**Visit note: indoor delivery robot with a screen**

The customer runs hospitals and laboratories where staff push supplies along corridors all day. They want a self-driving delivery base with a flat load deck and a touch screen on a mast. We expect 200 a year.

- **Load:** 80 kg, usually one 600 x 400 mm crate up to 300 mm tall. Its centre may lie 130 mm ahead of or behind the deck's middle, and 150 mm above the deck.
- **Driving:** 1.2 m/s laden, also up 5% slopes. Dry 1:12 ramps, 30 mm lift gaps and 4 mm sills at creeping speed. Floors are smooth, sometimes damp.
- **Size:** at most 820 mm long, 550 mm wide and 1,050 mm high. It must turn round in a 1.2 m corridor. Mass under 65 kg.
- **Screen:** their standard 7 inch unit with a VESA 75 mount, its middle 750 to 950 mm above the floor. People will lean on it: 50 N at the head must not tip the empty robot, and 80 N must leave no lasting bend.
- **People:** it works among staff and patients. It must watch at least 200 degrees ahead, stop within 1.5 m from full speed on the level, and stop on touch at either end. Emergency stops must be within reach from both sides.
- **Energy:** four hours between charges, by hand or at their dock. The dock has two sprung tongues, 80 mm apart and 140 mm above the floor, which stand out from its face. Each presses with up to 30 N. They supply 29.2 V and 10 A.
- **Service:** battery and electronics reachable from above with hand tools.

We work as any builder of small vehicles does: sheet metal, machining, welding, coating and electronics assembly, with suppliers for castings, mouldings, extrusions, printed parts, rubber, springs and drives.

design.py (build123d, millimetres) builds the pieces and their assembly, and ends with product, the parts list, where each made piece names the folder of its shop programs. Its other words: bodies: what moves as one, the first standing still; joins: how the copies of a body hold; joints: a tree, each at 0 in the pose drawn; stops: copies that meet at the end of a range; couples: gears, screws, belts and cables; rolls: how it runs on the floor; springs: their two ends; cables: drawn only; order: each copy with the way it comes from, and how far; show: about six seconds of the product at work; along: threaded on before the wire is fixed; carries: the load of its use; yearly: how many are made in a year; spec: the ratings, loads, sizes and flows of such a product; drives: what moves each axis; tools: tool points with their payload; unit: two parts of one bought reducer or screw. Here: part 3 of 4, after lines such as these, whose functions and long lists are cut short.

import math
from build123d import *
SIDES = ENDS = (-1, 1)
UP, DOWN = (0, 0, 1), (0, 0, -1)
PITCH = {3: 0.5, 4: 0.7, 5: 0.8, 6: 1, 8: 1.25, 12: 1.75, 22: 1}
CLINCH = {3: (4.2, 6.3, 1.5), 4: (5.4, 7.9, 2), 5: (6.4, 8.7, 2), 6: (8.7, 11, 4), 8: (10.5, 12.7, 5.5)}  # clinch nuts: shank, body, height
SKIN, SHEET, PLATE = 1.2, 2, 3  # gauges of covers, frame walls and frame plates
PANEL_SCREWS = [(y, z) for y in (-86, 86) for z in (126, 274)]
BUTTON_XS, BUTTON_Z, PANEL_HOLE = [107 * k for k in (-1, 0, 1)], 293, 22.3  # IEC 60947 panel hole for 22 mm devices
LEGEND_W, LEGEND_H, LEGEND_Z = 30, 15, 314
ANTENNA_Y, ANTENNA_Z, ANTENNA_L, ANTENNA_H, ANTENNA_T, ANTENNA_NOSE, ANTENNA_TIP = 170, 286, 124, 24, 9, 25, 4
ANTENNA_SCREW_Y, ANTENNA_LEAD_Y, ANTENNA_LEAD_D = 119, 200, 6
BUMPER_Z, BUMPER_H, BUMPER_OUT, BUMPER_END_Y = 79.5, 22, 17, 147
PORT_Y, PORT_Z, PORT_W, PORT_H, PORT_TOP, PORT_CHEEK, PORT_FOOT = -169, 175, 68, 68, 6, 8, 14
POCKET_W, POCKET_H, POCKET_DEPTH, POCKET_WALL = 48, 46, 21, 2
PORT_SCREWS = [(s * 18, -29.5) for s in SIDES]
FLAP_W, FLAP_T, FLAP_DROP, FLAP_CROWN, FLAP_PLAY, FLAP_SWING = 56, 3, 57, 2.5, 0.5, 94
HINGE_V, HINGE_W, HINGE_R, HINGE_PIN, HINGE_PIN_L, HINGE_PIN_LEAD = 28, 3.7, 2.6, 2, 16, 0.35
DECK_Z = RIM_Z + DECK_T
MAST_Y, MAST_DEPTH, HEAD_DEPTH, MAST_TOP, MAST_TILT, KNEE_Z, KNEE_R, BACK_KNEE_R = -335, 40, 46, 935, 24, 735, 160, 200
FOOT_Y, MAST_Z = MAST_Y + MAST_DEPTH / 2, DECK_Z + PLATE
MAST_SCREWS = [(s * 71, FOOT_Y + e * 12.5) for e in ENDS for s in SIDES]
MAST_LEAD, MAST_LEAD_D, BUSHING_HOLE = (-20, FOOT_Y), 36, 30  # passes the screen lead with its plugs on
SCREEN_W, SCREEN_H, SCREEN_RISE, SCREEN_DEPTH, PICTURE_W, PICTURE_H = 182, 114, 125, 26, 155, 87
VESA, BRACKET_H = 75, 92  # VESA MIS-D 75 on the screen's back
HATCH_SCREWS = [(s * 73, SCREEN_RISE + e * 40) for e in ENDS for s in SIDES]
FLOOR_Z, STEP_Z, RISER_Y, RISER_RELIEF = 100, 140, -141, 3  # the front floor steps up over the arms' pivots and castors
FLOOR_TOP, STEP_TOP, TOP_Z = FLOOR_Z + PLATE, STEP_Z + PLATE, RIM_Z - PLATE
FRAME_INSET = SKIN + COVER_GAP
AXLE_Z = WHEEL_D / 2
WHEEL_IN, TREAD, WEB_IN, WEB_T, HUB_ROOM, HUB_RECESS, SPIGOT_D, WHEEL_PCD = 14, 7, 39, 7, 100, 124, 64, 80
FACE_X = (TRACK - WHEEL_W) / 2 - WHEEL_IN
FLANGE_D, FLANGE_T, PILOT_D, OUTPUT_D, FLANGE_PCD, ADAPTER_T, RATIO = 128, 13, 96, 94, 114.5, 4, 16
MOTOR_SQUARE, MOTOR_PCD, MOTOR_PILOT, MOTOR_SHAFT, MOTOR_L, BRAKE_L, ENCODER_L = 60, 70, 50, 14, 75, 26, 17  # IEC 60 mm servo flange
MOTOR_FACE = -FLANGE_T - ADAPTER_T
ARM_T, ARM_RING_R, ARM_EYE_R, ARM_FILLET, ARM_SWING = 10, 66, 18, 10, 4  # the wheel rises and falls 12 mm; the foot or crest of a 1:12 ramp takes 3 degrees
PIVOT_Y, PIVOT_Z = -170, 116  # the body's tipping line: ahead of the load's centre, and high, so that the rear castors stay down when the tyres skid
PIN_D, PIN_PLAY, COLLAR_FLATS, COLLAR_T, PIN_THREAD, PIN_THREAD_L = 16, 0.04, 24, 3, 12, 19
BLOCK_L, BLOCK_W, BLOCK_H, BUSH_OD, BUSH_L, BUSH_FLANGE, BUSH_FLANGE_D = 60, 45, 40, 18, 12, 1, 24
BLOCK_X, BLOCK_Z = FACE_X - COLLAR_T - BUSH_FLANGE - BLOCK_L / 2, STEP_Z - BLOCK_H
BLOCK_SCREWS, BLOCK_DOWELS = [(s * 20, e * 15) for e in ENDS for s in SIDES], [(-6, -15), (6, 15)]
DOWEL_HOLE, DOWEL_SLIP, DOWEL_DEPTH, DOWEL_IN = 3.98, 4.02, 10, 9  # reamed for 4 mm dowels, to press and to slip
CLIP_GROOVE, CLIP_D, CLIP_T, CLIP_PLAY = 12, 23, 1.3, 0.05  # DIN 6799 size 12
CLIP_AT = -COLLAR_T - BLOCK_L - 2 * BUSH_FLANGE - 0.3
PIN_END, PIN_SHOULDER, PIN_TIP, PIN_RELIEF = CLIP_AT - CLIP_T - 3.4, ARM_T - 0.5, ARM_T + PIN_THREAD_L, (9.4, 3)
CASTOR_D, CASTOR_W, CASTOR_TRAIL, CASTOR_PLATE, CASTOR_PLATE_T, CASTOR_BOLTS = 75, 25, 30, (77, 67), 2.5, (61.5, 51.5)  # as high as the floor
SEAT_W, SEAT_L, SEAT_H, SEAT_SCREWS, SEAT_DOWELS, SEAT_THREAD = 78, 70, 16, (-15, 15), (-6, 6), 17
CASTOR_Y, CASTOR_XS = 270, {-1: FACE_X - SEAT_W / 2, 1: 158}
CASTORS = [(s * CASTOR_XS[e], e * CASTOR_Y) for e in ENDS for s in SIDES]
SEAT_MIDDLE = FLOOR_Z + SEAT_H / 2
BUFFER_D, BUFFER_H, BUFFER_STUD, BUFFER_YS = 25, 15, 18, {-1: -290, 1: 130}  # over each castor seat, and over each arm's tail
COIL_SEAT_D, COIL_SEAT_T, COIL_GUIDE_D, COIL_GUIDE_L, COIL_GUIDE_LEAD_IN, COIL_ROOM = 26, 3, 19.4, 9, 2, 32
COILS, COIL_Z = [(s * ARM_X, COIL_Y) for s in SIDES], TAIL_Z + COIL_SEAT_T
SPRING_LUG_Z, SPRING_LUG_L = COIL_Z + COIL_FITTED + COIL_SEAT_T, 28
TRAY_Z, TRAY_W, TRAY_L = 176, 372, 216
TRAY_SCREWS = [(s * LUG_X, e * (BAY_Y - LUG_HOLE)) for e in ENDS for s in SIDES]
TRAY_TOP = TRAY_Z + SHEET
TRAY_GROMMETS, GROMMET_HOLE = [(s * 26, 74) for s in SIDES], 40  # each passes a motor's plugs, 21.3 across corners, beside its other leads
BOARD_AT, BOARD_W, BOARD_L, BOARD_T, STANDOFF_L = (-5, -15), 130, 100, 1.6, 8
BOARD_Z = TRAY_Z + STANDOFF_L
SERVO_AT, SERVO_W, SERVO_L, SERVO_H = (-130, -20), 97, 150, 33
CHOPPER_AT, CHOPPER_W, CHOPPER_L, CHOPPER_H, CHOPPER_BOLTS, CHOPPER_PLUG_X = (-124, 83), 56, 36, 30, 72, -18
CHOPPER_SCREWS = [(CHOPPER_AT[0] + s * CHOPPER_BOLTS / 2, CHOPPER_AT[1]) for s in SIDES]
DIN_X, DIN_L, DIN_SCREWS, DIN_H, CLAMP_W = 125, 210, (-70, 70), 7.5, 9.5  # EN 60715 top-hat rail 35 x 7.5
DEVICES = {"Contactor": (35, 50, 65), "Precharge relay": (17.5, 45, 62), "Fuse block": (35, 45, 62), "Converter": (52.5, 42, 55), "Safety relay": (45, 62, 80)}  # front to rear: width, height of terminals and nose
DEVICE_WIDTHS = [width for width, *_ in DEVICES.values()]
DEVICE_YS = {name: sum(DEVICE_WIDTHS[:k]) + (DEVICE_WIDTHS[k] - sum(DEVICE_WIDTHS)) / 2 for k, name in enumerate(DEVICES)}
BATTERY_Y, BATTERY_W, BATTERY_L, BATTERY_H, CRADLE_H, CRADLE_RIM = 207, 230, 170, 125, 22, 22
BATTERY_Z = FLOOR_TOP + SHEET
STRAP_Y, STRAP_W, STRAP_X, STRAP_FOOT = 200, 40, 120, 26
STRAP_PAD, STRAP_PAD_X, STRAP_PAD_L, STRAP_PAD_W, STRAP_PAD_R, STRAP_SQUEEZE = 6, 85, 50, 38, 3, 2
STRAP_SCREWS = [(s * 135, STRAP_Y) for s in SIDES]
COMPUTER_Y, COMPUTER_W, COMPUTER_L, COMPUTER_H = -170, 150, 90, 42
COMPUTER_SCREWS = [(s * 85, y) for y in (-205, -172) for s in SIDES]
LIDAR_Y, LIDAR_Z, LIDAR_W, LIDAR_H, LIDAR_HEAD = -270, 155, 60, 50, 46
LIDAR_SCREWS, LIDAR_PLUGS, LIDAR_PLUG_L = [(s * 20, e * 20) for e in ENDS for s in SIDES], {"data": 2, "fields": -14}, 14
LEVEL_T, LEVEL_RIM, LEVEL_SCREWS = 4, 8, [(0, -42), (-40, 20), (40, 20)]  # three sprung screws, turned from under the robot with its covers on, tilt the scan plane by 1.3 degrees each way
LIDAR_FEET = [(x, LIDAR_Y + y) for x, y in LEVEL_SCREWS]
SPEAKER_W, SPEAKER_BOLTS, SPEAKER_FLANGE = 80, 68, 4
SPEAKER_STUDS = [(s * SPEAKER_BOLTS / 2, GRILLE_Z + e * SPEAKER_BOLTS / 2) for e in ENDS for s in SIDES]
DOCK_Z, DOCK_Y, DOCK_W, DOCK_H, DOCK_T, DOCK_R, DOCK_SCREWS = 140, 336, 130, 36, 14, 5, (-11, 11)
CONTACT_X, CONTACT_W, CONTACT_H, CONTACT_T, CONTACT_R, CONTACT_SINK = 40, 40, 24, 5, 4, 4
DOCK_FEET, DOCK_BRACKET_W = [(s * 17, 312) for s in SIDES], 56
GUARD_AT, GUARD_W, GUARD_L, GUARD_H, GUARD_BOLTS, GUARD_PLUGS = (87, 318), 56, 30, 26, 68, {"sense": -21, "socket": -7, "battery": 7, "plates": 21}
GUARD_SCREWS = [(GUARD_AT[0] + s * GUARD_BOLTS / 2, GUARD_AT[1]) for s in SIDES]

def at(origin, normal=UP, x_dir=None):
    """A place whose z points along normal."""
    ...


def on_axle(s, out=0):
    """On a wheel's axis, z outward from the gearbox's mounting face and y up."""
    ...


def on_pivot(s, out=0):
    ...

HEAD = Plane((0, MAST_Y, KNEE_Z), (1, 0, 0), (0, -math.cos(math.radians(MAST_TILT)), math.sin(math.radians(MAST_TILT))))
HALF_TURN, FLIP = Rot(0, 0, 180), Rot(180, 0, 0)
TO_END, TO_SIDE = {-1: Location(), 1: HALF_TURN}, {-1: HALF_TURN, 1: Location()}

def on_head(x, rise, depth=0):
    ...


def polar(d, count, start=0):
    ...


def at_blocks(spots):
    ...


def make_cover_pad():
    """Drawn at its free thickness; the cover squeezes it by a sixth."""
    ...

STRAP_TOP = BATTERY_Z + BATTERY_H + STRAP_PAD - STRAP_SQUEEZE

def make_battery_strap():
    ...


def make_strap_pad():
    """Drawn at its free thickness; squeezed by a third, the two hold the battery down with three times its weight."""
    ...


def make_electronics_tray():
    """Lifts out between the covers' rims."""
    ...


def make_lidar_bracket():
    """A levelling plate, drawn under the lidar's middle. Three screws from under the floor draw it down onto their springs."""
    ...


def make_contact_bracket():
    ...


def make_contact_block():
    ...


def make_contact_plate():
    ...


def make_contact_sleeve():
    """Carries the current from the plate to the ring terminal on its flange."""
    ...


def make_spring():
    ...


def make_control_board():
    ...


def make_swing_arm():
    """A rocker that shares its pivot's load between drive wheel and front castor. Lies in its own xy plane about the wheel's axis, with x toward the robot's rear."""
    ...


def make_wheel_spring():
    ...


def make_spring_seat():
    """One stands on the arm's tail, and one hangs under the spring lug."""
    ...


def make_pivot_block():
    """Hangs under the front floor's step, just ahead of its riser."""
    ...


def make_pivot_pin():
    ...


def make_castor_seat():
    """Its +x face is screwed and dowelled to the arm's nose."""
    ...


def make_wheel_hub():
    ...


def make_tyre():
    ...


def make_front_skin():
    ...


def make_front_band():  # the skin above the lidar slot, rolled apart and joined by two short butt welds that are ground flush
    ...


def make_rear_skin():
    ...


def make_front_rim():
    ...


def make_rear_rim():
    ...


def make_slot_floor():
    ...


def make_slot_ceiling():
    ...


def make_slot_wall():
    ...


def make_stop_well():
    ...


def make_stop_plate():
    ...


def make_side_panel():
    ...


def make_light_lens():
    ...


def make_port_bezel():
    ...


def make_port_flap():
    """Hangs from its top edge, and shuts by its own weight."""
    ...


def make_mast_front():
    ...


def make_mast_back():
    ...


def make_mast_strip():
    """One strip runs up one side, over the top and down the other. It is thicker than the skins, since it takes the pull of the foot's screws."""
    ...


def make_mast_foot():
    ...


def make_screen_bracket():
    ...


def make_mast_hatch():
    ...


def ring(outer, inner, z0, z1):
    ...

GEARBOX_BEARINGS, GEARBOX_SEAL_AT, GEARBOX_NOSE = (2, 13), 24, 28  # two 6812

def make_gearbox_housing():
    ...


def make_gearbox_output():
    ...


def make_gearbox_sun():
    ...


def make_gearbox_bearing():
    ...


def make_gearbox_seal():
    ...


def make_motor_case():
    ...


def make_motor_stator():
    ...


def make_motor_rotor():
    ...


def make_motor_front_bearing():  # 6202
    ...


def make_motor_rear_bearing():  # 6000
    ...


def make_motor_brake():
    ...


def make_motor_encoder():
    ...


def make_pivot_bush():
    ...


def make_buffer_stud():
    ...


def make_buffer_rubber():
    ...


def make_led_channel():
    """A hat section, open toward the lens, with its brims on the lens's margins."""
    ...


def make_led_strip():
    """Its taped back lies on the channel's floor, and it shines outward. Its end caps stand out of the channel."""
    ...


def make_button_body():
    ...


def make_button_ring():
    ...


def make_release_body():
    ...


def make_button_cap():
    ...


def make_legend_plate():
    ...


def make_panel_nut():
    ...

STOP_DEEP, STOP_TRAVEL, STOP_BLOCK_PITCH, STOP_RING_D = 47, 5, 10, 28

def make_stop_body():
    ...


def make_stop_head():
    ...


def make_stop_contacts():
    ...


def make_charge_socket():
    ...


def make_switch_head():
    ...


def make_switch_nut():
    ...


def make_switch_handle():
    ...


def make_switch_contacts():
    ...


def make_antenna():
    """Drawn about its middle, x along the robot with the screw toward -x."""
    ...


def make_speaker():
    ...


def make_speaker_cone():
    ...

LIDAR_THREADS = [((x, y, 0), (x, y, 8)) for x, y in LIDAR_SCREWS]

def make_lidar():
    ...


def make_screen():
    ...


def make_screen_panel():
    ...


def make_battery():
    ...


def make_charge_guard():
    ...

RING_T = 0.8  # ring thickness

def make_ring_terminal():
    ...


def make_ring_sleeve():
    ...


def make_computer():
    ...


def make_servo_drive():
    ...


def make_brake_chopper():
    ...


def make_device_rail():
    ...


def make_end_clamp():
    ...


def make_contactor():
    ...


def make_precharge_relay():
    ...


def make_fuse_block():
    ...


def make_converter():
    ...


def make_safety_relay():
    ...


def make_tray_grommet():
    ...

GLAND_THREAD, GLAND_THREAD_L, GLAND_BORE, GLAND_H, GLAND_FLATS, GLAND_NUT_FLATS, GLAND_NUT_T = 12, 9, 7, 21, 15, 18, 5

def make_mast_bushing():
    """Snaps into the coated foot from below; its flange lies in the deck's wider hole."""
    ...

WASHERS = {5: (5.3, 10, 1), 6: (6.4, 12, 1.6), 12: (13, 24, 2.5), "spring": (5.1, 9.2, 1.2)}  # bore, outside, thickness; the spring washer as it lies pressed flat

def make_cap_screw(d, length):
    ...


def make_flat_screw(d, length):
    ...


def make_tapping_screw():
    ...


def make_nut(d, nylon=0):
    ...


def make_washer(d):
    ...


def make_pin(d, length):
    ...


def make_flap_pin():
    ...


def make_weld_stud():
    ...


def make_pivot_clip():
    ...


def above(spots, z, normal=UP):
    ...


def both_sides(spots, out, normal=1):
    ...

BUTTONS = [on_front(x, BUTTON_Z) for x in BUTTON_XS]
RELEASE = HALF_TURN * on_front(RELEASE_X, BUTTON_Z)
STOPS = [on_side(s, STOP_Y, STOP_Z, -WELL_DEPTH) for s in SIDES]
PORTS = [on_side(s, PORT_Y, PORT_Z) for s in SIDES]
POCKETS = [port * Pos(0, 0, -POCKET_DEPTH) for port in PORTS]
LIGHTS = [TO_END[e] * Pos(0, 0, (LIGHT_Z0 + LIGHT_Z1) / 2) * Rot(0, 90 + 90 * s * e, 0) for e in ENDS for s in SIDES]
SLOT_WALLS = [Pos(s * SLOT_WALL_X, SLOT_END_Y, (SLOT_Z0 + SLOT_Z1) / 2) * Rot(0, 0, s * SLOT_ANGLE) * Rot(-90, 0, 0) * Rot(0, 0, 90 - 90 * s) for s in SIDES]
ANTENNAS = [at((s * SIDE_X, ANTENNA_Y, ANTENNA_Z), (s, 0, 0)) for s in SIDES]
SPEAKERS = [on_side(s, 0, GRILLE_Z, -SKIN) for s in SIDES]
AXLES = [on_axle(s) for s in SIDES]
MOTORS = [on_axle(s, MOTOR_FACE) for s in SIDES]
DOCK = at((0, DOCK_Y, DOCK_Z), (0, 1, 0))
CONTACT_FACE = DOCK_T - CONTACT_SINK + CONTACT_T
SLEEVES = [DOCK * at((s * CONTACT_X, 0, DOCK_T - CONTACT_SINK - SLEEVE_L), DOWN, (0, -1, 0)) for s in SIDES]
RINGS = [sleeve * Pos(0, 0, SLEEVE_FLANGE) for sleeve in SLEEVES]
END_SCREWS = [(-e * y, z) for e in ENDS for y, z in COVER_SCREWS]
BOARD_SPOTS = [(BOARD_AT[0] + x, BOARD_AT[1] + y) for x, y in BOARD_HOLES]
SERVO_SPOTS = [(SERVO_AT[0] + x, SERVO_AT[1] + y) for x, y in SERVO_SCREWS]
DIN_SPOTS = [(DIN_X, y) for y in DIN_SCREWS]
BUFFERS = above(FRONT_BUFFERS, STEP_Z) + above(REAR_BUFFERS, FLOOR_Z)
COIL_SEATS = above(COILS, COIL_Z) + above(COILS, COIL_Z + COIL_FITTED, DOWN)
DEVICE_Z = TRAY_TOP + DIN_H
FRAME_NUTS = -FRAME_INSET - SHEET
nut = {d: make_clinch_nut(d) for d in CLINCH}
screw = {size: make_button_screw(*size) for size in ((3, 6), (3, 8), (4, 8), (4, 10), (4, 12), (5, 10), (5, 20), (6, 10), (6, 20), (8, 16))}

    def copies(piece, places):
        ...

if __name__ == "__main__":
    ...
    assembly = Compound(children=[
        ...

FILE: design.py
        *copies(make_swing_arm(), [at((x, 0, AXLE_Z), (1, 0, 0)) for x in (-FACE_X - ARM_T, FACE_X)]),  # Swing arm
        *copies(make_pivot_block(), above([(s * BLOCK_X, PIVOT_Y) for s in SIDES], BLOCK_Z)),  # Pivot block
        *copies(make_pivot_bush(), [at((s * BLOCK_X + e * BLOCK_L / 2, PIVOT_Y, PIVOT_Z), (e, 0, 0)) for s in SIDES for e in ENDS]),  # Pivot bush
        *copies(make_pin(4, 12), above(at_blocks(BLOCK_DOWELS), STEP_TOP, DOWN)),  # Block dowel
        *copies(nut[6], above(at_blocks(BLOCK_SCREWS), STEP_TOP)),  # Block nut
        *copies(make_cap_screw(6, 50), above(at_blocks(BLOCK_SCREWS), BLOCK_Z, DOWN)),  # Block screw
        *copies(make_pivot_pin(), [on_pivot(s) for s in SIDES]),  # Pivot pin
        *copies(make_washer(PIN_THREAD), [on_pivot(s, ARM_T) for s in SIDES]),  # Pivot washer
        *copies(make_nut(PIN_THREAD, 3.6), [on_pivot(s, ARM_T + WASHERS[PIN_THREAD][2]) for s in SIDES]),  # Pivot nut
        *copies(make_pivot_clip(), [on_pivot(s, CLIP_AT - CLIP_T) for s in SIDES]),  # Pivot clip
        *copies(make_castor_seat(), [Pos(x, y, FLOOR_Z) * TO_SIDE[s] for s, (x, y) in zip(SIDES, CASTORS)]),  # Castor seat
        *copies(make_pin(4, 16), [at((s * (FACE_X - DOWEL_IN), y - CASTOR_Y, SEAT_MIDDLE), (s, 0, 0)) for s in SIDES for y in SEAT_DOWELS]),  # Seat dowel
        *copies(make_cap_screw(6, 25), [at((s * (FACE_X + ARM_T), y - CASTOR_Y, SEAT_MIDDLE), (s, 0, 0)) for s in SIDES for y in SEAT_SCREWS]),  # Seat screw
        *copies(nut[6], [place * Pos(0, 0, PLATE) for place in BUFFERS]),  # Buffer nut
        *copies(make_buffer_stud(), BUFFERS),  # Buffer stud
        *copies(make_buffer_rubber(), BUFFERS),  # Buffer rubber
        *copies(make_wheel_spring(), COIL_SEATS[:2]),  # Wheel spring
        *copies(make_spring_seat(), COIL_SEATS),  # Spring seat
        *copies(screw[5, 20], [seat * Pos(0, 0, COIL_GUIDE_L) for seat in COIL_SEATS]),  # Spring screw
        *copies(nut[5], above(COILS, SPRING_LUG_Z + PLATE)),  # Spring nut
        *copies(make_gearbox_housing(), AXLES),  # Gearbox housing
        *copies(make_gearbox_output(), AXLES),  # Gearbox output
        *copies(make_gearbox_sun(), AXLES),  # Gearbox sun
        *copies(make_gearbox_bearing(), [on_axle(s, z) for s in SIDES for z in GEARBOX_BEARINGS]),  # Gearbox bearing
        *copies(make_gearbox_seal(), [on_axle(s, GEARBOX_SEAL_AT) for s in SIDES]),  # Gearbox seal
        *copies(make_cap_screw(6, 25), [axle * at((x, y, -FLANGE_T), DOWN) for axle in AXLES for x, y in polar(FLANGE_PCD, 4)]),  # Gearbox screw
        *copies(make_motor_case(), MOTORS),  # Motor case
        *copies(make_motor_stator(), MOTORS),  # Motor stator
        *copies(make_motor_rotor(), MOTORS),  # Motor rotor
        *copies(make_motor_front_bearing(), [motor * Pos(0, 0, -14) for motor in MOTORS]),  # Motor front bearing
        *copies(make_motor_rear_bearing(), [motor * Pos(0, 0, -72) for motor in MOTORS]),  # Motor rear bearing
        *copies(make_motor_brake(), MOTORS),  # Motor brake

        *copies(make_motor_encoder(), MOTORS),  # Motor encoder
        *copies(make_cap_screw(5, 16), [motor * at((x, y, -7.5), DOWN) for motor in MOTORS for x, y in polar(MOTOR_PCD, 4, 45)]),  # Motor screw
        *copies(make_wheel_hub(), AXLES),  # Wheel hub
        *copies(make_tyre(), AXLES),  # Tyre
        *copies(make_cap_screw(5, 16), [axle * Pos(x, y, WEB_IN + WEB_T) for axle in AXLES for x, y in polar(WHEEL_PCD, 6)]),  # Wheel screw

        Location() * make_electronics_tray(),  # Electronics tray-1
        *copies(nut[4], above(TRAY_SCREWS, TRAY_Z - SHEET, DOWN)),  # Tray nut
        *copies(screw[4, 8], above(TRAY_SCREWS, TRAY_TOP)),  # Tray screw
        *copies(make_tray_grommet(), above(TRAY_GROMMETS, TRAY_TOP)),  # Tray grommet
        *copies(ring(CLINCH[3][0], 3, 0, STANDOFF_L), above(BOARD_SPOTS, TRAY_Z)),  # Standoff
        Pos(*BOARD_AT, BOARD_Z) * make_control_board(),  # Control board-1
        *copies(screw[3, 6], above(BOARD_SPOTS, BOARD_Z + BOARD_T)),  # Board screw
        Pos(*SERVO_AT, TRAY_TOP) * make_servo_drive(),  # Servo drive-1
        Pos(*CHOPPER_AT, TRAY_TOP) * make_brake_chopper(),  # Brake chopper-1
        Pos(DIN_X, 0, TRAY_TOP) * make_device_rail(),  # Device rail-1
        *copies(nut[4], above(SERVO_SPOTS + DIN_SPOTS + CHOPPER_SCREWS, TRAY_Z, DOWN)),  # Device nut
        *copies(screw[4, 8], above(SERVO_SPOTS, TRAY_TOP + 3) + above(DIN_SPOTS, TRAY_TOP + 1) + above(CHOPPER_SCREWS, TRAY_TOP + 2)),  # Device screw
        Pos(DIN_X, DEVICE_YS["Contactor"], DEVICE_Z) * make_contactor(),  # Contactor-1
        Pos(DIN_X, DEVICE_YS["Precharge relay"], DEVICE_Z) * make_precharge_relay(),  # Precharge relay-1
        Pos(DIN_X, DEVICE_YS["Fuse block"], DEVICE_Z) * make_fuse_block(),  # Fuse block-1
        Pos(DIN_X, DEVICE_YS["Converter"], DEVICE_Z) * make_converter(),  # Converter-1
        Pos(DIN_X, DEVICE_YS["Safety relay"], DEVICE_Z) * make_safety_relay(),  # Safety relay-1
        *copies(make_end_clamp(), [Pos(DIN_X, e * (sum(DEVICE_WIDTHS) + CLAMP_W) / 2, DEVICE_Z) for e in ENDS]),  # End clamp
        Pos(0, BATTERY_Y, BATTERY_Z) * make_battery(),  # Battery-1
        Location() * make_battery_strap(),  # Battery strap-1
        *copies(make_strap_pad(), [Pos(s * STRAP_PAD_X, STRAP_Y, STRAP_TOP - STRAP_PAD) for s in SIDES]),  # Strap pad
        Pos(*GUARD_AT, FLOOR_TOP) * make_charge_guard(),  # Charge guard-1
        *copies(nut[4], above(GUARD_SCREWS, FLOOR_Z, DOWN)),  # Guard nut
        *copies(screw[4, 8], above(GUARD_SCREWS, FLOOR_TOP + 2)),  # Guard screw
        Pos(0, COMPUTER_Y, STEP_TOP) * make_computer(),  # Computer-1
        *copies(nut[4], above(COMPUTER_SCREWS, STEP_Z, DOWN)),  # Computer nut
        *copies(screw[4, 8], above(COMPUTER_SCREWS, STEP_TOP + 2)),  # Computer screw
        Pos(0, LIDAR_Y, LIDAR_Z) * make_lidar_bracket(),  # Lidar bracket-1
        Pos(0, LIDAR_Y, LIDAR_Z) * make_lidar(),  # Lidar-1
        *copies(screw[4, 10], above([(x, LIDAR_Y + y) for x, y in LIDAR_SCREWS], LIDAR_Z - LEVEL_T, DOWN)),  # Lidar screw
        *copies(make_spring(), above(LIDAR_FEET, STEP_TOP)),  # Spring
        *copies(nut[5], above(LIDAR_FEET, LIDAR_Z)),  # Level nut
        *copies(screw[5, 20], above(LIDAR_FEET, STEP_Z, DOWN)),  # Level screw
        Location() * make_contact_bracket(),  # Contact bracket-1
        DOCK * make_contact_block(),  # Contact block-1
        *copies(screw[4, 12], [DOCK * at((x, 0, -PLATE), DOWN) for x in DOCK_SCREWS]),  # Dock screw
        *copies(make_contact_plate(), [DOCK * Pos(s * CONTACT_X, 0, DOCK_T - CONTACT_SINK) for s in SIDES]),  # Contact plate
        *copies(make_flat_screw(5, 30), [DOCK * Pos(s * CONTACT_X, 0, CONTACT_FACE) for s in SIDES]),  # Contact screw
        *copies(make_contact_sleeve(), SLEEVES),  # Contact sleeve
        *copies(make_ring_terminal(), RINGS),  # Ring terminal
        *copies(make_ring_sleeve(), RINGS),  # Ring sleeve
        *copies(make_washer(5), [place * Pos(0, 0, RING_T) for place in RINGS]),  # Contact washer
        *copies(make_washer("spring"), [place * Pos(0, 0, RING_T + WASHERS[5][2]) for place in RINGS]),  # Spring washer
        *copies(make_nut(5, 1.5), [place * Pos(0, 0, RING_T + WASHERS[5][2] + WASHERS["spring"][2]) for place in RINGS]),  # Terminal nut
        *copies(nut[5], above(DOCK_FEET + STRAP_SCREWS, FLOOR_Z, DOWN)),  # Bracket nut
        *copies(screw[5, 10], above(DOCK_FEET, FLOOR_TOP + PLATE) + above(STRAP_SCREWS, FLOOR_TOP + SHEET)),  # Bracket screw

        Location() * make_front_skin(),  # Front skin-1
        Location() * make_front_band(),  # Front band-1
        Location() * make_front_rim(),  # Front rim-1
        Location() * make_slot_floor(),  # Slot floor-1
        Location() * make_slot_ceiling(),  # Slot ceiling-1
        *copies(make_slot_wall(), SLOT_WALLS),  # Slot wall
        HALF_TURN * make_rear_skin(),  # Rear skin-1
        HALF_TURN * make_rear_rim(),  # Rear rim-1
        *copies(make_stop_well(), STOPS),  # Stop well
        *copies(make_stop_plate(), STOPS),  # Stop plate
        *copies(make_side_panel(), TO_SIDE.values()),  # Side panel
        *copies(nut[4], both_sides(PANEL_SCREWS, FRAME_NUTS, -1)),  # Wall nut
        *copies(screw[4, 10], both_sides(PANEL_SCREWS, 0)),  # Panel screw
        *copies(nut[4], both_sides(END_SCREWS, FRAME_NUTS, -1)),  # Rail nut
        *copies(screw[4, 10], both_sides(END_SCREWS, 0)),  # Cover screw
        *copies(make_cover_pad(), both_sides(END_SCREWS, -FRAME_INSET) + both_sides(PANEL_SCREWS, -FRAME_INSET)),  # Cover pad
        *copies(make_light_lens(), LIGHTS),  # Light lens
        *copies(make_led_channel(), LIGHTS),  # LED channel
        *copies(make_led_strip(), LIGHTS),  # LED strip
        *copies(make_button_body(), BUTTONS),  # Button body
        *copies(make_button_cap(), BUTTONS),  # Button cap
        BUTTONS[0] * make_button_ring(),  # Green ring-1
        BUTTONS[1] * make_button_ring(),  # Blue ring-1
        BUTTONS[2] * make_button_ring(),  # Red ring-1
        RELEASE * make_release_body(),  # Release body-1
        RELEASE * make_button_cap(),  # Release cap-1
        *copies(make_legend_plate(), [place * Pos(0, LEGEND_Z - BUTTON_Z) for place in BUTTONS + [RELEASE]]),  # Legend plate
        *copies(make_stop_body(), STOPS),  # Stop body
        *copies(make_stop_head(), STOPS),  # Stop head
        *copies(make_stop_contacts(), STOPS),  # Stop contacts
        *copies(make_panel_nut(), [place * at((0, 0, -SKIN), DOWN) for place in BUTTONS + STOPS] + [POCKETS[0] * at((0, 0, -POCKET_WALL), DOWN), RELEASE * at((0, 0, -SKIN), DOWN)]),  # Panel nut
        *copies(make_port_bezel(), PORTS),  # Port bezel
        *copies(make_port_flap(), PORTS),  # Port flap
        *copies(make_flap_pin(), [port * at((e * (PORT_W / 2 - HINGE_PIN_L), HINGE_V, HINGE_W), (e, 0, 0)) for port in PORTS for e in ENDS]),  # Flap pin
        *copies(make_tapping_screw(), [port * at((u, v, -SKIN), DOWN) for port in PORTS for u, v in PORT_SCREWS]),  # Bezel screw
        POCKETS[0] * make_charge_socket(),  # Charge socket-1
        POCKETS[1] * make_switch_head(),  # Main switch-1
        POCKETS[1] * make_switch_nut(),  # Main switch nut-1
        POCKETS[1] * make_switch_handle(),  # Main knob-1
        POCKETS[1] * make_switch_contacts(),  # Main contacts-1
        *copies(make_antenna(), ANTENNAS),  # Antenna
        *copies(nut[3], both_sides([(ANTENNA_SCREW_Y, ANTENNA_Z)], -SKIN, -1)),  # Antenna nut
        *copies(screw[3, 8], both_sides([(ANTENNA_SCREW_Y, ANTENNA_Z)], 4)),  # Antenna screw
        *copies(make_speaker(), SPEAKERS),  # Speaker
        *copies(make_speaker_cone(), SPEAKERS),  # Speaker cone
        *copies(make_weld_stud(), both_sides(SPEAKER_STUDS, -SKIN, -1)),  # Speaker stud
        *copies(make_nut(3), both_sides(SPEAKER_STUDS, -SKIN - SPEAKER_FLANGE, -1)),  # Speaker nut

        Location() * make_mast_foot(),  # Mast foot-1
        Location() * make_mast_front(),  # Mast front-1
        Location() * make_mast_strip(),  # Mast strip-1
        Location() * make_mast_back(),  # Mast back-1
        on_head(0, SCREEN_RISE, SCREEN_DEPTH) * make_screen_bracket(),  # Screen bracket-1
        on_head(0, SCREEN_RISE) * make_screen(),  # Screen-1
        on_head(0, SCREEN_RISE) * make_screen_panel(),  # Screen panel-1
        *copies(screw[4, 8], [on_head(s * VESA / 2, SCREEN_RISE + e * VESA / 2, SCREEN_DEPTH + SHEET) * FLIP for e in ENDS for s in SIDES]),  # Screen screw
        on_head(0, 0, HEAD_DEPTH) * make_mast_hatch(),  # Mast hatch-1
        *copies(nut[3], [on_head(x, rise, HEAD_DEPTH - SKIN) for x, rise in HATCH_SCREWS]),  # Hatch nut
        *copies(screw[3, 6], [on_head(x, rise, HEAD_DEPTH + SKIN) * FLIP for x, rise in HATCH_SCREWS]),  # Hatch screw
        *copies(nut[6], above(MAST_SCREWS, TOP_Z, DOWN)),  # Mast nut
        *copies(make_washer(6), above(MAST_SCREWS, MAST_Z)),  # Mast washer
        *copies(screw[6, 20], above(MAST_SCREWS, MAST_Z + WASHERS[6][2])),  # Mast screw
        Pos(*MAST_LEAD, DECK_Z) * make_mast_bushing(),  # Mast bushing-1
    ])


# ---------------------------------------------------------------- Product

def named(piece, *numbers):
    return [f"{piece}-{k}" for k in numbers]


def span(piece, last, first=1):
    return named(piece, *range(first, last + 1))


def share(piece, each, k):
    """The copies that belong to the k-th of several like groups."""
    return span(piece, each * k, each * (k - 1) + 1)


def made(name, material, finish, **more):
    return {name: {"folder": name.lower().replace(" ", "_"), "material": material, "finish": finish, **more}}


def bought(name, sold_as, finish=None, grams=None, material=None, threads=(), **more):
    facts = {"finish": finish, "grams": grams, "material": material, "threads": list(threads)}
    return {name: {"bought": sold_as, **{key: value for key, value in facts.items() if value}, **more}}


def thread(d, mouth, end, male=False, pitch=None):
    return {"male": male, "d": d, "pitch": pitch or PITCH[d], "from": tuple(mouth), "to": tuple(end)}


def point(place, *local):
    return tuple(round(v, 3) for v in (place * Pos(*local)).position) if local else tuple(round(v, 3) for v in place.position)


WHITE, GREY, STAINLESS, BLACK_ANODISED = "#f1f0ec paint", "#55595e paint", "stainless steel", "#1b1e24 anodised"
RING_COLOURS = {"Green": "#14b078", "Blue": "#2450e6", "Red": "#e62a28"}
GEARBOX = "planetary wheel gearbox 16:1, 96 mm pilot, 128 mm flange"
MOTOR = "brushless servo motor 24 V 200 W 3000 rpm, 60 mm flange, with 1 N m brake and 2500 line safety encoder with two isolated outputs"
CASTOR = "AGV swivel castor 75 mm, polyurethane wheel, 100 high, 75 kg"
BUFFER = "rubber foot with stud 25 x 15, M6 x 18, 27 kg"
EDGE = "pressure-sensitive safety edge 22 x 21 on aluminium carrier, 8k2"
BUTTON = "ring-lit stainless push button 22 mm, momentary, 24 V, with plug"
HOLD_TO_RUN = "stainless push button 22 mm, momentary, one NO and one NC contact, 3 A, with plug"
STOP = "low emergency stop switch 22 mm, 40 mm mushroom, twist release, three NC contacts"
ISOLATOR = "load-break switch for a 22 mm hole, 2 positions, 48 V DC 50 A"
GLAND = "nylon cable gland M12 x 1.5 with locknut, for 3.5 to 7 mm"
TERMINAL = "crimp ring terminal M5, blue, 1.5-2.5 mm2"
SPEAKER = "full-range loudspeaker 80 x 80 x 31, 8 ohm, 5 W"
SCREEN = "7 inch touch monitor 12 V 5 W, VESA 75"
BARREL = lambda length: [thread(22, (0, 0, 0), (0, 0, -length), True)]

PIECES = {}
for entry in (
    *(made(name, "mild steel S235", GREY) for name in ("Front floor", "Rear floor", "Bulkhead", "Side wall", "Skirt rail", "Rear skirt rail", "Rail stiffener", "Floor rib", "Tray lug", "Spring lug",
                                                       "Battery cradle", "Top beam", "Top rib", "Beam gusset")),
    made("Top plate", "structural steel S355", GREY),
    *(made(name, "mild steel S235", "zinc steel") for name in ("Battery strap", "Contact bracket")),
    made("Mudguard", "steel DC01", GREY),
    *(made(name, "steel DC01", WHITE) for name in ("Front skin", "Front band", "Front rim", "Slot floor", "Slot ceiling", "Slot wall", "Rear skin", "Rear rim", "Stop well", "Stop plate", "Side panel",
                                                   "Mast front", "Mast back", "Screen bracket", "Mast hatch")),
    *(made(name, "structural steel S355", WHITE) for name in ("Mast foot", "Mast strip")),
    made("Deck", "aluminium 6061-T6", "#3a3637 paint"),
    made("Electronics tray", "aluminium 5052-H32", "aluminium"),
    *(made(name, "aluminium 6061-T6", "aluminium") for name in ("Swing arm", "Pivot block", "Castor seat", "Spring seat", "Lidar bracket")),
    made("Wheel hub", "aluminium 6061-T6", BLACK_ANODISED),
    made("Tyre", "rubber NR", "#14181e rubber"),  # solid, bonded to the hub
    made("Pivot pin", "steel C45", "blackened steel", threads=[thread(PIN_THREAD, (0, 0, PIN_TIP), (0, 0, PIN_SHOULDER + PIN_RELIEF[1]), True)]),
    *(made(name, "spring steel", "zinc steel") for name in ("Spring", "Wheel spring")),
    made("Cover pad", "rubber NR", "black rubber"),
    made("Strap pad", "foam", "black foam"),  # closed-cell EPDM
    made("Contact block", "acetal (POM)", "black plastic"),
    made("Contact plate", "copper", "nickel"),
    made("Contact sleeve", "brass C360", "nickel"),
    made("Control board", "FR4", "green"),
    made("Light lens", "acrylic", "#ffd257 plastic"),
    made("Port bezel", "PA12", WHITE),
    made("Port flap", "PA12", "#c9cbd1 paint"),
    bought("Gearbox housing", GEARBOX, "steel", 900, "steel", [thread(5, (x, y, MOTOR_FACE), (x, y, MOTOR_FACE + 11)) for x, y in polar(MOTOR_PCD, 4, 45)]),
    bought("Gearbox output", GEARBOX, "steel", 800, "steel", [thread(5, (x, y, WEB_IN), (x, y, GEARBOX_NOSE + 1)) for x, y in polar(WHEEL_PCD, 6)]),
    bought("Gearbox sun", GEARBOX, "steel", 70, "steel"),
    bought("Gearbox bearing", GEARBOX, "steel", 105, "steel"),
    bought("Gearbox seal", GEARBOX, "black rubber", 12, "rubber NBR"),
    bought("Motor case", MOTOR, "black paint", 300, "aluminium"),
    bought("Motor stator", MOTOR, "copper", 370, "steel"),
    bought("Motor rotor", MOTOR, "steel", 260, "steel"),
    bought("Motor front bearing", MOTOR, "steel", 45, "steel"),
    bought("Motor rear bearing", MOTOR, "steel", 19, "steel"),
    bought("Motor brake", MOTOR, "zinc steel", 330, "steel"),
    bought("Motor encoder", MOTOR, "black plastic", 60, "PBT"),
    bought("Pivot bush", "flanged composite bush 16 x 18 x 12, flange 24", "tin-plated steel", 6.3, "mild steel strip with sintered bronze and PTFE lining"),
    bought("Castor plate", CASTOR, "zinc steel", 153, "zinc steel"),
    bought("Castor fork", CASTOR, "zinc steel", 194, "zinc steel"),
    bought("Castor wheel", CASTOR, "grey plastic", 87, "polyurethane on PA6"),
    bought("Castor nut", "self-clinching nut M8, for a 10.5 hole", "zinc steel", 3.6, "steel", [thread(8, (0, 0, -0.9), (0, 0, CLINCH[8][2]))]),
    bought("Buffer stud", BUFFER, "zinc steel", 9.9, "zinc steel", [thread(6, (0, 0, 0), (0, 0, BUFFER_STUD), True)]),
    bought("Buffer rubber", BUFFER, "black rubber", 6.5, "rubber"),
    bought("Edge carrier", EDGE, BLACK_ANODISED, 155, "aluminium"),
    bought("Safety edge", EDGE, "#2b292e rubber", 260, "rubber EPDM"),
    bought("LED strip", "amber LED strip 24 V 2 W in silicone sleeve, self-adhesive", "#ffd257 plastic", 12, "silicone"),
    bought("LED channel", "bendable aluminium LED channel 23 x 7, with brims", "aluminium", 15, "aluminium"),
    bought("Button body", BUTTON, STAINLESS, 28, "stainless steel 304", BARREL(16)),
    bought("Button cap", BUTTON, STAINLESS, 4, "stainless steel 304"),
    *(bought(f"{colour} ring", BUTTON, f"{shade} plastic", 0.4, "PC") for colour, shade in RING_COLOURS.items()),
    bought("Release body", HOLD_TO_RUN, STAINLESS, 30, "stainless steel 304", BARREL(16)),
    bought("Release cap", HOLD_TO_RUN, STAINLESS, 4, "stainless steel 304"),
    bought("Legend plate", "self-adhesive legend plate 30 x 15", "#f0ae10 plastic", 0.2, "PET"),
    bought("Panel nut", "panel nut M22 x 1", "nickel", 4, "brass", [thread(22, (0, 0, 0), (0, 0, 3))]),
    bought("Stop body", STOP, "#d81e1e plastic", 14, "PA6", BARREL(13)),
    bought("Stop head", STOP, "#e42222 plastic", 14, "PA6"),
    bought("Stop contacts", STOP, "grey plastic", 38, "PA6"),
    bought("Charge socket", "charging socket 22 mm, two poles and a pilot pin, 48 V 20 A", "nickel", 30, "zinc", BARREL(12)),
    bought("Main switch", ISOLATOR, "black plastic", 12, "PA6", [thread(22, (0, 0, -POCKET_WALL), (0, 0, -16), True, 1.5)]),
    bought("Main switch nut", ISOLATOR, "grey plastic", 2.5, "PA6", [thread(22, (0, 0, -POCKET_WALL), (0, 0, -POCKET_WALL - 5), pitch=1.5)]),
    bought("Main knob", ISOLATOR, "black plastic", 7, "PA6"),
    bought("Main contacts", ISOLATOR, "grey plastic", 110, "PA6"),
    bought("Charge guard", "two-input ideal diode module 40 V 15 A, each input fused, with a sense plug", BLACK_ANODISED, 80, "aluminium"),
    bought("Ring terminal", TERMINAL, "tin", 0.76, "copper, tinned"),
    bought("Ring sleeve", TERMINAL, "blue plastic", 0.09, "PVC"),
    bought("Spring washer", "spring washer DIN 127 B, M5", "zinc steel", 0.36, "spring steel"),
    bought("Antenna", "screw-mount blade antenna 2.4 and 5 GHz", "#f6f5ee plastic", 25, "ABS"),
    bought("Speaker", SPEAKER, "black plastic", 170, "ABS"),
    bought("Speaker cone", SPEAKER, "black paper", 3, "paper"),
    bought("Flap pin", "hardened dowel pin 2 m6 x 16, steel, ISO 8734", "ground steel", 0.39, "hardened steel, 60 HRC"),
    bought("Speaker stud", "weld stud M3 x 10, ISO 13918 PT, steel 4.8, copper plated", "copper", 0.7, "steel", [thread(3, (0, 0, 1), (0, 0, 10), True)]),
    bought("Lidar", "2D safety lidar 270 degrees, 25 m, 24 V 4 W, with Ethernet, eight selectable protective fields to 3 m and two safety outputs", "black plastic", 250, "aluminium", [thread(4, *ends) for ends in LIDAR_THREADS]),
    bought("Screen", SCREEN, "#1c1c1e plastic", 420, "ABS", [thread(4, (s * VESA / 2, e * VESA / 2, -SCREEN_DEPTH), (s * VESA / 2, e * VESA / 2, 8 - SCREEN_DEPTH)) for e in ENDS for s in SIDES]),
    bought("Screen panel", SCREEN, "#68696b plastic", 35, "glass"),
    bought("Battery", "LiFePO4 battery pack 25.6 V 24 Ah, 40 A, with protection board (BMS), thermistor and charge gauge on CAN", "#27508c plastic", 5600, "ABS"),
    bought("Computer", "fanless navigation computer 9 to 36 V 15 W with gyroscope, Wi-Fi, CAN, audio amplifier and 12 V screen outlet", BLACK_ANODISED, 750, "aluminium"),
    bought("Servo drive", "dual-channel CAN servo drive 20 to 50 V, 15 A rated and 30 A peak a channel, with logic supply, quick stop and safe torque off", "black paint", 450, "aluminium"),
    bought("Brake chopper", "brake chopper for a 24 V bus, on at 31 V, with 2.2 ohm 50 W resistor", BLACK_ANODISED, 120, "aluminium"),
    bought("Device rail", "DIN rail 35 x 7.5", "zinc steel", 72, "steel"),
    bought("End clamp", "screw-locked end clamp 9.5 wide, for DIN rail", "grey plastic", 12, "PA6"),
    bought("Contactor", "DC contactor 24 V coil, 50 A, with mirror contact, for DIN rail", "grey plastic", 330, "PA6"),
    bought("Precharge relay", "precharge relay 24 V coil, with 22 ohm 10 W resistor, for DIN rail", "grey plastic", 70, "PA6"),
    bought("Fuse block", "fuse and terminal block, fuses 40 A and 5 A, for DIN rail", "#d8d8d2 plastic", 110, "PA6"),
    bought("Converter", "DC-DC converter 9 to 36 V in, 24 V 60 W out, for DIN rail", "#30343a plastic", 215, "PC"),
    bought("Safety relay", "configurable safety relay 24 V with speed, direction and ramp monitoring on two encoder inputs, 16 inputs (two for 8k2 edges), 10 outputs, monitored reset, for DIN rail", "yellow plastic", 320, "PC"),
    bought("Tray grommet", "rubber grommet for a 40 mm hole, 40 x 32, 2 mm panel", "black rubber", 6.9, "rubber"),
    bought("Floor gland", GLAND, "grey plastic", 3.9, "PA6", [thread(GLAND_THREAD, (0, 0, 0), (0, 0, -GLAND_THREAD_L), True, 1.5)]),
    bought("Gland nut", GLAND, "grey plastic", 1, "PA6", [thread(GLAND_THREAD, (0, 0, -PLATE), (0, 0, -PLATE - GLAND_NUT_T), pitch=1.5)]),
    bought("Window trim", "grommet edging strip for 2 mm sheet, 350 long", "black rubber", 5, "rubber"),
    bought("Mast bushing", "nylon snap bushing for a 30 mm hole, bore 27, 3 mm panel", "black plastic", 2.5, "PA6"),
    *(bought(name, size, STAINLESS) for size, names in {
        "ISO7380 M3x6": ("Board screw", "Hatch screw"), "ISO7380 M3x8": ("Antenna screw",),
        "ISO7380 M4x8": ("Tray screw", "Device screw", "Computer screw", "Guard screw", "Screen screw"), "ISO7380 M4x10": ("Lidar screw", "Edge screw", "Panel screw", "Cover screw"), "ISO7380 M4x12": ("Dock screw",),
        "ISO7380 M5x10": ("Bracket screw",), "ISO7380 M5x20": ("Level screw", "Spring screw"), "ISO7380 M6x10": ("Top screw",), "ISO7380 M6x20": ("Mast screw",), "ISO7380 M8x16": ("Castor screw",),
        "ISO10642 M4x10": ("Deck screw",), "ISO10642 M5x30": ("Contact screw",), "ISO7089 M6": ("Mast washer",)}.items() for name in names),
    *(bought(name, size) for size, names in {
        "ISO4762 M5x16": ("Motor screw", "Wheel screw"), "ISO4762 M6x25": ("Gearbox screw", "Seat screw"), "ISO4762 M6x50": ("Block screw",), "TAPPING 2.9x9.5": ("Bezel screw",),
        "ISO4032 M3": ("Speaker nut",), "ISO7040 M5": ("Terminal nut",), "ISO7040 M12": ("Pivot nut",),
        "ISO7089 M5": ("Contact washer",), "ISO7089 M12": ("Pivot washer",), "DIN6799 12": ("Pivot clip",),
        "ISO2338 4x12": ("Block dowel",), "ISO2338 4x16": ("Seat dowel",), "STANDOFF M3x8": ("Standoff",), "CLINCH M3": ("Antenna nut", "Hatch nut"),
        "CLINCH M4": ("Rim nut", "Tray nut", "Device nut", "Computer nut", "Guard nut", "Wall nut", "Rail nut", "Edge nut"), "CLINCH M5": ("Bracket nut", "Level nut", "Spring nut"), "CLINCH M6": ("Ledge nut", "Buffer nut", "Block nut", "Mast nut")}.items() for name in names),
):
    PIECES.update(entry)

HANDS = [(1, -1, "right"), (2, 1, "left")]  # copy number, side, name
BODIES, JOINTS, STOPS_AT = {"frame": ["Front floor-1"]}, [], []


def moving(name, copies, kind, on, where, axis, **more):
    BODIES[name] = copies
    JOINTS.append({"name": name, "type": kind, "on": on, "moves": name, "at": where, "axis": axis, **more})


def gearbox(k):
    return [f"Gearbox {part}-{k}" for part in ("housing", "output", "sun", "seal")] + share("Gearbox bearing", 2, k)


def motor(k):
    return [f"Motor {part}-{k}" for part in ("case", "stator", "rotor", "front bearing", "rear bearing", "brake", "encoder")]


for k, s, hand in HANDS:
    wheel, rotor = [f"{part}-{k}" for part in ("Gearbox output", "Wheel hub", "Tyre")] + share("Wheel screw", 6, k), [f"Motor rotor-{k}", f"Gearbox sun-{k}"]
    arm = [f"{part}-{k}" for part in ("Swing arm", "Pivot pin", "Pivot washer", "Pivot nut", "Pivot clip", "Castor seat", "Castor plate", "Spring seat", "Spring screw")]
    arm += [copy for part, each in (("Seat screw", 2), ("Seat dowel", 2), ("Castor screw", 4), ("Gearbox screw", 4), ("Motor screw", 4)) for copy in share(part, each, k)]
    moving(f"{hand} arm", arm + [c for c in gearbox(k) + motor(k) if c not in wheel + rotor], "hinge", "frame", point(on_pivot(s)), (1, 0, 0), range=[-ARM_SWING, ARM_SWING], holds_by="load")  # the ground under its tyre and its castor sets it
    moving(f"{hand} wheel", wheel, "hinge", f"{hand} arm", point(on_axle(s)), (1, 0, 0))
    moving(f"{hand} rotor", rotor, "hinge", f"{hand} arm", point(on_axle(s)), (1, 0, 0))
    moving(f"{hand} flap", [f"Port flap-{k}"], "hinge", "frame", point(PORTS[k - 1], 0, HINGE_V, HINGE_W), (0, -s, 0), range=[0, FLAP_SWING], holds_by="hand")
    moving(f"{hand} stop", [f"Stop head-{k}"], "slide", "frame", point(STOPS[k - 1]), (-s, 0, 0), range=[0, STOP_TRAVEL], holds_by=[f"Stop head-{k}", f"Stop body-{k}"])  # it latches inside, and the twist that frees it is no joint here
    STOPS_AT += [{"joint": f"{hand} arm", "at": -ARM_SWING, "between": [f"Castor seat-{k}", f"Buffer rubber-{k}"]}, {"joint": f"{hand} arm", "at": ARM_SWING, "between": [f"Swing arm-{k}", f"Buffer rubber-{k + 2}"]},
                 {"joint": f"{hand} flap", "at": 0, "between": [f"Port flap-{k}", f"Port bezel-{k}"]}]
for k, ((x, y), carrier) in enumerate(zip(CASTORS, ("right arm", "left arm", "frame", "frame")), 1):
    moving(f"castor {k} swivel", [f"Castor fork-{k}"], "hinge", carrier, (x, y, FLOOR_Z), UP)
    moving(f"castor {k} wheel", [f"Castor wheel-{k}"], "hinge", f"castor {k} swivel", (x, y + CASTOR_TRAIL, CASTOR_D / 2), (1, 0, 0))
for k, name in enumerate(("reset button", "power button", "user button"), 1):
    moving(name, [f"Button cap-{k}"], "slide", "frame", point(BUTTONS[k - 1]), (0, 1, 0), range=[0, 3], holds_by="hand")  # it springs back
moving("release button", ["Release cap-1"], "slide", "frame", point(RELEASE), (0, -1, 0), range=[0, 3], holds_by="hand")  # it springs back, and the brakes close again
moving("main switch", ["Main knob-1"], "hinge", "frame", point(POCKETS[1]), (1, 0, 0), range=[-90, 0], holds_by=["Main knob-1", "Main switch-1"], after={"left flap": 90})


def join(how, host, guests):
    return [[guest, host, how] for guest in guests]


def rail_share(piece, end):
    """The copies at one end, of those that are listed side by side."""
    return named(piece, *(4 * side + 2 * (end - 1) + n for side in (0, 1) for n in (1, 2)))


RAILS = {1: "Skirt rail-1", 2: "Rear skirt rail-1"}

JOINS = [
    *join("weld", "Front floor-1", ["Bulkhead-1", RAILS[1], *span("Side wall", 2), *span("Floor rib", 2)]),  # MIG, stitched
    *join("weld", RAILS[1], ["Rail stiffener-1", *span("Floor rib", 2)]), *join("weld", "Rail stiffener-1", span("Floor rib", 2)),
    *join("weld", "Rear floor-1", ["Bulkhead-2", RAILS[2], "Battery cradle-1", *span("Side wall", 2)]), *join("weld", "Bulkhead-2", span("Spring lug", 2)),
    *join("weld", "Top plate-1", span("Top beam", 2) + span("Top rib", 2) + span("Beam gusset", 2)),
    *join("weld", "Front skin-1", ["Front band-1", "Slot floor-1"]), *join("weld", "Front band-1", ["Front rim-1", "Slot ceiling-1"]),  # TIG, ground flush
    *join("weld", "Slot floor-1", span("Slot wall", 2)), *join("weld", "Slot ceiling-1", span("Slot wall", 2)),
    *join("weld", "Rear skin-1", ["Rear rim-1", *span("Stop well", 2)]),
    *join("weld", "Mast strip-1", ["Mast front-1", "Mast back-1", "Screen bracket-1"]),
    *join("weld", "Mast foot-1", ["Mast front-1", "Mast back-1", "Mast strip-1"]),
    *join("press", "Front floor-1", span("Block nut", 8) + share("Buffer nut", 2, 1) + span("Computer nut", 4)),  # self-clinching nuts, here and below
    *join("press", "Rear floor-1", span("Castor nut", 8) + share("Buffer nut", 2, 2) + span("Bracket nut", 4) + span("Guard nut", 2)),
    *join("press", "Top plate-1", span("Mast nut", 4)), *join("press", "Lidar bracket-1", span("Level nut", 3)),
    *join("press", "Front rim-1", share("Rim nut", 4, 1)), *join("press", "Rear rim-1", share("Rim nut", 4, 2)),
    *join("press", "Rear skin-1", span("Antenna nut", 2)), *join("press", "Mast back-1", span("Hatch nut", 4)),
    *join("press", "Electronics tray-1", span("Device nut", 8) + span("Standoff", 4)), *([f"Tray nut-{k}", f"Tray lug-{k}", "press"] for k in range(1, 5)),
    *join("snap", "Electronics tray-1", span("Tray grommet", 2)), *join("snap", "Mast foot-1", ["Mast bushing-1"]),
    *join("snap", "Device rail-1", [f"{name}-1" for name in DEVICES] + span("End clamp", 2)),
    *join("press", "Main switch-1", ["Main contacts-1"]),  # the bought switch's contact carrier latches on its barrel
    *join("glue", "Battery strap-1", span("Strap pad", 2)),
    *join("glue", "Front band-1", share("Light lens", 2, 1) + span("Legend plate", 3)), *join("glue", "Rear skin-1", share("Light lens", 2, 2) + ["Legend plate-4"]),  # by clear acrylic tape, drawn without its thickness
    *([f"LED channel-{k}", f"{piece}-{k}", "glue"] for k in range(1, 5) for piece in ("Light lens", "LED strip")),
    *([f"{colour} ring-1", f"Button body-{k}", "press"] for k, colour in enumerate(RING_COLOURS, 1)),  # the rings are moulded into the bought buttons
]
for k in (1, 2):
    JOINS += [
        *join("weld", f"Bulkhead-{k}", span("Side wall", 2)), *join("weld", RAILS[k], span("Side wall", 2)), *join("weld", f"Bulkhead-{k}", share("Tray lug", 2, k)),
        *join("weld", f"Mudguard-{k}", [f"Side wall-{k}", *span("Bulkhead", 2)]),
        *join("weld", f"Top beam-{k}", [f"Beam gusset-{k}", *span("Top rib", 2)]),
        *join("weld", f"Stop well-{k}", [f"Stop plate-{k}"]), *join("weld", f"Side panel-{k}", share("Speaker stud", 4, k)),  # the studs by capacitor discharge
        *join("press", f"Bulkhead-{k}", share("Ledge nut", 2, k)), *join("press", f"Side wall-{k}", share("Wall nut", 4, k)), *join("press", RAILS[k], rail_share("Rail nut", k) + share("Edge nut", 7, k)),
        *join("press", f"Spring lug-{k}", [f"Spring nut-{k}"]),
        *join("press", f"Motor rotor-{k}", [f"Gearbox sun-{k}"]),  # the gearbox's input slides onto the motor's shaft, and a key carries the torque
        *join("snap", f"Edge carrier-{k}", [f"Safety edge-{k}"]), *join("snap", f"Bulkhead-{k}", share("Window trim", 3, k)),
        *join("press", f"Pivot block-{k}", share("Pivot bush", 2, k) + share("Block dowel", 2, k)), *join("glue", f"Port bezel-{k}", share("Flap pin", 2, k)),
        *join("glue", RAILS[k], rail_share("Cover pad", k)), *join("glue", f"Side wall-{k}", share("Cover pad", 4, k + 2)),
        *join("press", f"Castor seat-{k}", share("Seat dowel", 2, k)), *join("snap", f"Pivot pin-{k}", [f"Pivot clip-{k}"]), *join("overmould", f"Wheel hub-{k}", [f"Tyre-{k}"]),
    ]


def put(copies, way=None, travel=40):
    return {"put": [copies] if isinstance(copies, str) else copies, **({"from": tuple(way), "travel": travel} if way else {})}


def group(name, way, travel, *steps):
    """Built aside, then brought in as one."""
    return [{"group": name, "steps": list(steps)}, put(f"@{name}", way, travel)]


def lifted_on(name, path, *steps):
    """A cover that is built aside, and comes in over the safety edge; the path leads outward."""
    return [{"group": name, "steps": list(steps)}, {"put": [f"@{name}"], "path": path}]


def across(s):
    return s, 0, 0


def along(e):
    return 0, e, 0


FACE_OUT, FACE_IN = tuple(HEAD.z_dir), tuple(-HEAD.z_dir)


def castor_steps(k):
    return [put([f"Castor {part}-{k}" for part in ("plate", "fork", "wheel")], DOWN), put(share("Castor screw", 4, k), DOWN, 110)]


def frame_steps():
    def bulkhead(k):
        lugs = [step for n in (2 * k - 1, 2 * k) for step in group(f"lug {n}", along(-ENDS[k - 1]), 40, put(f"Tray lug-{n}"), put(f"Tray nut-{n}", DOWN))]
        if k == 2:
            lugs += [step for n in (1, 2) for step in group(f"spring lug {n}", along(-1), 40, put(f"Spring lug-{n}"), put(f"Spring nut-{n}", UP))]
        return group(f"bulkhead {k}", UP, 40, put(f"Bulkhead-{k}"), put(share("Ledge nut", 2, k), DOWN), *lugs)

    steps = [put("Front floor-1"), put(span("Block nut", 8) + share("Buffer nut", 2, 1), UP), put(span("Computer nut", 4), DOWN), put(span("Floor rib", 2), DOWN, 80), *bulkhead(1)]
    for k, s, _ in HANDS:
        steps += group(f"side wall {k}", across(s), 70, put(f"Side wall-{k}"), put(share("Wall nut", 4, k), across(-s)), put(f"Mudguard-{k}", across(-s)))
    steps += group("rear frame", along(1), 100, put("Rear floor-1"), put(span("Castor nut", 8) + share("Buffer nut", 2, 2), UP), put(span("Bracket nut", 4) + span("Guard nut", 2), DOWN), put("Battery cradle-1", UP), *bulkhead(2))
    for k, e, _ in HANDS:
        nuts, low, backing = rail_share("Rail nut", k), share("Edge nut", 7, k), [put("Rail stiffener-1", along(1), 250)] if e < 0 else []
        steps += group(f"rail {k}", along(e), 250, put(RAILS[k]), put(nuts[:2], across(1)), put(nuts[2:], across(-1)), put(low[:3], along(-e)), put(low[3:5], across(-e)), put(low[5:], across(e)), *backing)
    steps += [*castor_steps(3), *castor_steps(4), *(put([f"Buffer stud-{k}", f"Buffer rubber-{k}"], DOWN, 100) for k in range(1, 5)), put(span("Floor gland", 2), UP), put(span("Gland nut", 2), DOWN, 110)]
    steps += [put(share("Cover pad", 4, k) + share("Cover pad", 4, k + 2), across(s)) for k, s, _ in HANDS]
    for k, e, _ in HANDS:
        screws = share("Edge screw", 7, k)
        steps += [put(share("Window trim", 3, k), along(e)), put(f"Edge carrier-{k}", along(e), 250), put(screws[:3], along(e)), put(screws[3:5], across(e)), put(screws[5:], across(-e)), put(f"Safety edge-{k}", along(e), 250)]
    return steps


def drive_steps(k, s, hand):
    out, inward = across(s), across(-s)
    return [
        put(f"Spring seat-{k + 2}", DOWN, 80), put(f"Spring screw-{k + 2}", DOWN, 80), put(f"Wheel spring-{k}", DOWN, 80),
        *group(f"{hand} drive", DOWN, 160,
               put(f"Swing arm-{k}"), put(f"Spring seat-{k}", UP), put(f"Spring screw-{k}", UP), put(f"Pivot pin-{k}", inward), put(f"Pivot washer-{k}", out), put(f"Pivot nut-{k}", out),
               *group(f"{hand} block", inward, 80, put(f"Pivot block-{k}"), put(f"Pivot bush-{2 * k - 1}", across(-1)), put(f"Pivot bush-{2 * k}", across(1)), put(share("Block dowel", 2, k), UP)),
               put(f"Pivot clip-{k}", UP), put(gearbox(k), inward, 140), put(share("Gearbox screw", 4, k), inward, 80), put(motor(k), inward, 80), put(share("Motor screw", 4, k), inward, 140),
               *group(f"{hand} seat", inward, 40, put(f"Castor seat-{k}"), put(share("Seat dowel", 2, k), out)), put(share("Seat screw", 2, k), out), *castor_steps(k)),
        put(share("Block screw", 4, k), DOWN, 100),
        *group(f"{hand} wheel", out, 90, put(f"Wheel hub-{k}"), put(f"Tyre-{k}", out, 50)),  # the tyre is vulcanised onto the hub in its mould
        put(share("Wheel screw", 6, k), out, 60),
    ]


def equipment_steps():
    return [
        put(span("Spring", 3), UP, 200), *group("lidar", UP, 200, put("Lidar bracket-1"), put(span("Level nut", 3), UP), put("Lidar-1", UP), put(span("Lidar screw", 4), DOWN)), put(span("Level screw", 3), DOWN, 100),
        put(["Computer-1", "Charge guard-1"], UP, 260), put(span("Computer screw", 4) + span("Guard screw", 2), UP, 260),
        *group("contacts", UP, 260, put("Contact bracket-1"), put("Contact block-1", along(1)), put(span("Dock screw", 2), along(-1)), put(span("Contact plate", 2), along(1)),
               put(span("Contact sleeve", 2), along(-1)), put(span("Contact screw", 2), along(1)), *(put([f"Ring terminal-{k}", f"Ring sleeve-{k}"], along(-1)) for k in (1, 2)),
               *(put(span(piece, 2), along(-1)) for piece in ("Contact washer", "Spring washer", "Terminal nut"))), put(span("Bracket screw", 2), UP, 260),
        *group("tray", UP, 170, put("Electronics tray-1"), put(span("Device nut", 8) + span("Standoff", 4), DOWN),
               put(span("Tray grommet", 2), DOWN), put(["Control board-1", "Servo drive-1", "Brake chopper-1", "Device rail-1"], UP), put(span("Board screw", 4) + span("Device screw", 8), UP, 60),
               *(put(f"{name}-1", UP, 100) for name in DEVICES), put(span("End clamp", 2), UP, 100)),
        put(span("Tray screw", 4), UP, 160),
        put("Battery-1", UP, 270), *group("strap", UP, 260, put("Battery strap-1"), put(span("Strap pad", 2), DOWN, 170)), put(span("Bracket screw", 4, 3), UP, 260),
    ]


def port_steps(k, s, hand):
    fitting, behind = (["Charge socket-1"], ["Panel nut-6"]) if s < 0 else (["Main switch-1", "Main knob-1"], ["Main switch nut-1", "Main contacts-1"])
    return [
        *group(f"{hand} port", across(s), 90, put(f"Port bezel-{k}"), put(fitting, across(s), 90), *(put(copy, across(-s), 60) for copy in behind), put(f"Port flap-{k}", across(s)),
               put(f"Flap pin-{2 * k - 1}", along(-s)), put(f"Flap pin-{2 * k}", along(s))),
        put(share("Bezel screw", 2, k), across(-s), 20),
    ]


def light_steps(k, e):
    """Each strip is stuck into its channel first."""
    steps = [put(share("Light lens", 2, k), along(-e), 270)]
    for n, s in zip((2 * k - 1, 2 * k), SIDES):
        steps += group(f"light {n}", along(-e), 270, put(f"LED channel-{n}"), put(f"LED strip-{n}", (s, e, 0)))
    return steps


def cover_steps():
    steps = lifted_on(
        "front cover", [(0, 0, BUMPER_H), (0, -280, 0)], put("Front skin-1"), put("Front band-1", UP), put("Slot floor-1", along(1), 270), put("Slot ceiling-1", along(1), 270), put(span("Slot wall", 2), along(1), 170),
        *group("front rim", UP, 40, put("Front rim-1"), put(share("Rim nut", 4, 1), DOWN)), *light_steps(1, -1),
        *(put([f"Button body-{k}", f"Button cap-{k}", f"{colour} ring-1"], along(-1), 60) for k, colour in enumerate(RING_COLOURS, 1)),
        put(span("Panel nut", 3), along(1), 270), put(span("Legend plate", 3), along(-1)), *(step for hand in HANDS for step in port_steps(*hand)))
    rear = [put("Rear skin-1"), put("Antenna nut-1", across(1)), put("Antenna nut-2", across(-1))]
    for k, s, hand in HANDS:
        rear += group(f"{hand} well", across(-s), 40, put(f"Stop well-{k}"), put(f"Stop plate-{k}", across(-s)))
    rear += [*group("rear rim", UP, 40, put("Rear rim-1"), put(share("Rim nut", 4, 2), DOWN)), *light_steps(2, 1),
             put(["Release body-1", "Release cap-1"], along(1), 60), put("Panel nut-7", along(-1), 270), put("Legend plate-4", along(1))]
    for k, s, _ in HANDS:
        rear += [put([f"Stop body-{k}", f"Stop head-{k}"], across(s), 60), put(f"Panel nut-{k + 3}", across(-s)), put(f"Stop contacts-{k}", across(-s)), put(f"Antenna-{k}", across(s)), put(f"Antenna screw-{k}", across(s))]
    steps += lifted_on("rear cover", [(0, 6, 0), (0, 0, BUMPER_H), (0, 280, 0)], *rear)
    for k, s, hand in HANDS:
        steps += [*group(f"{hand} panel", across(s), 60, put(f"Side panel-{k}"), put(share("Speaker stud", 4, k), across(-s)), put([f"Speaker-{k}", f"Speaker cone-{k}"], across(-s)), put(share("Speaker nut", 4, k), across(-s), 50)),
                  put(share("Panel screw", 4, k) + share("Cover screw", 4, k), across(s))]
    return steps


def mast_steps():
    return [
        *group("mast", UP, 40, put("Mast front-1"), put("Mast strip-1", along(1), 150), put("Screen bracket-1", FACE_IN, 60),
               *group("mast back", along(1), 150, put("Mast back-1"), put(span("Hatch nut", 4), FACE_OUT)), put("Mast foot-1", DOWN), put("Mast bushing-1", DOWN),
               put(["Screen-1", "Screen panel-1"], FACE_OUT, 60), put(span("Screen screw", 4), FACE_IN), put("Mast hatch-1", FACE_IN), put(span("Hatch screw", 4), FACE_IN)),
        put(span("Mast washer", 4), UP, 30), put(span("Mast screw", 4), UP, 30),
    ]


def lid_steps():
    """Top frame, deck and mast go on, and come off for service, as one."""
    return [
        *group("lid", UP, 80, put("Top plate-1"), put(span("Mast nut", 4), DOWN), put(span("Top beam", 2), DOWN), put(span("Top rib", 2), DOWN, 60), put(span("Beam gusset", 2), along(-1)), put("Deck-1", UP), *mast_steps()),
        put(span("Top screw", 4) + span("Deck screw", 8), UP),
    ]


# Machine screws and plain nuts go on with medium threadlocker where they meet metal, which is not listed as a join
ORDER = frame_steps() + [step for hand in HANDS for step in drive_steps(*hand)] + equipment_steps() + cover_steps() + lid_steps()
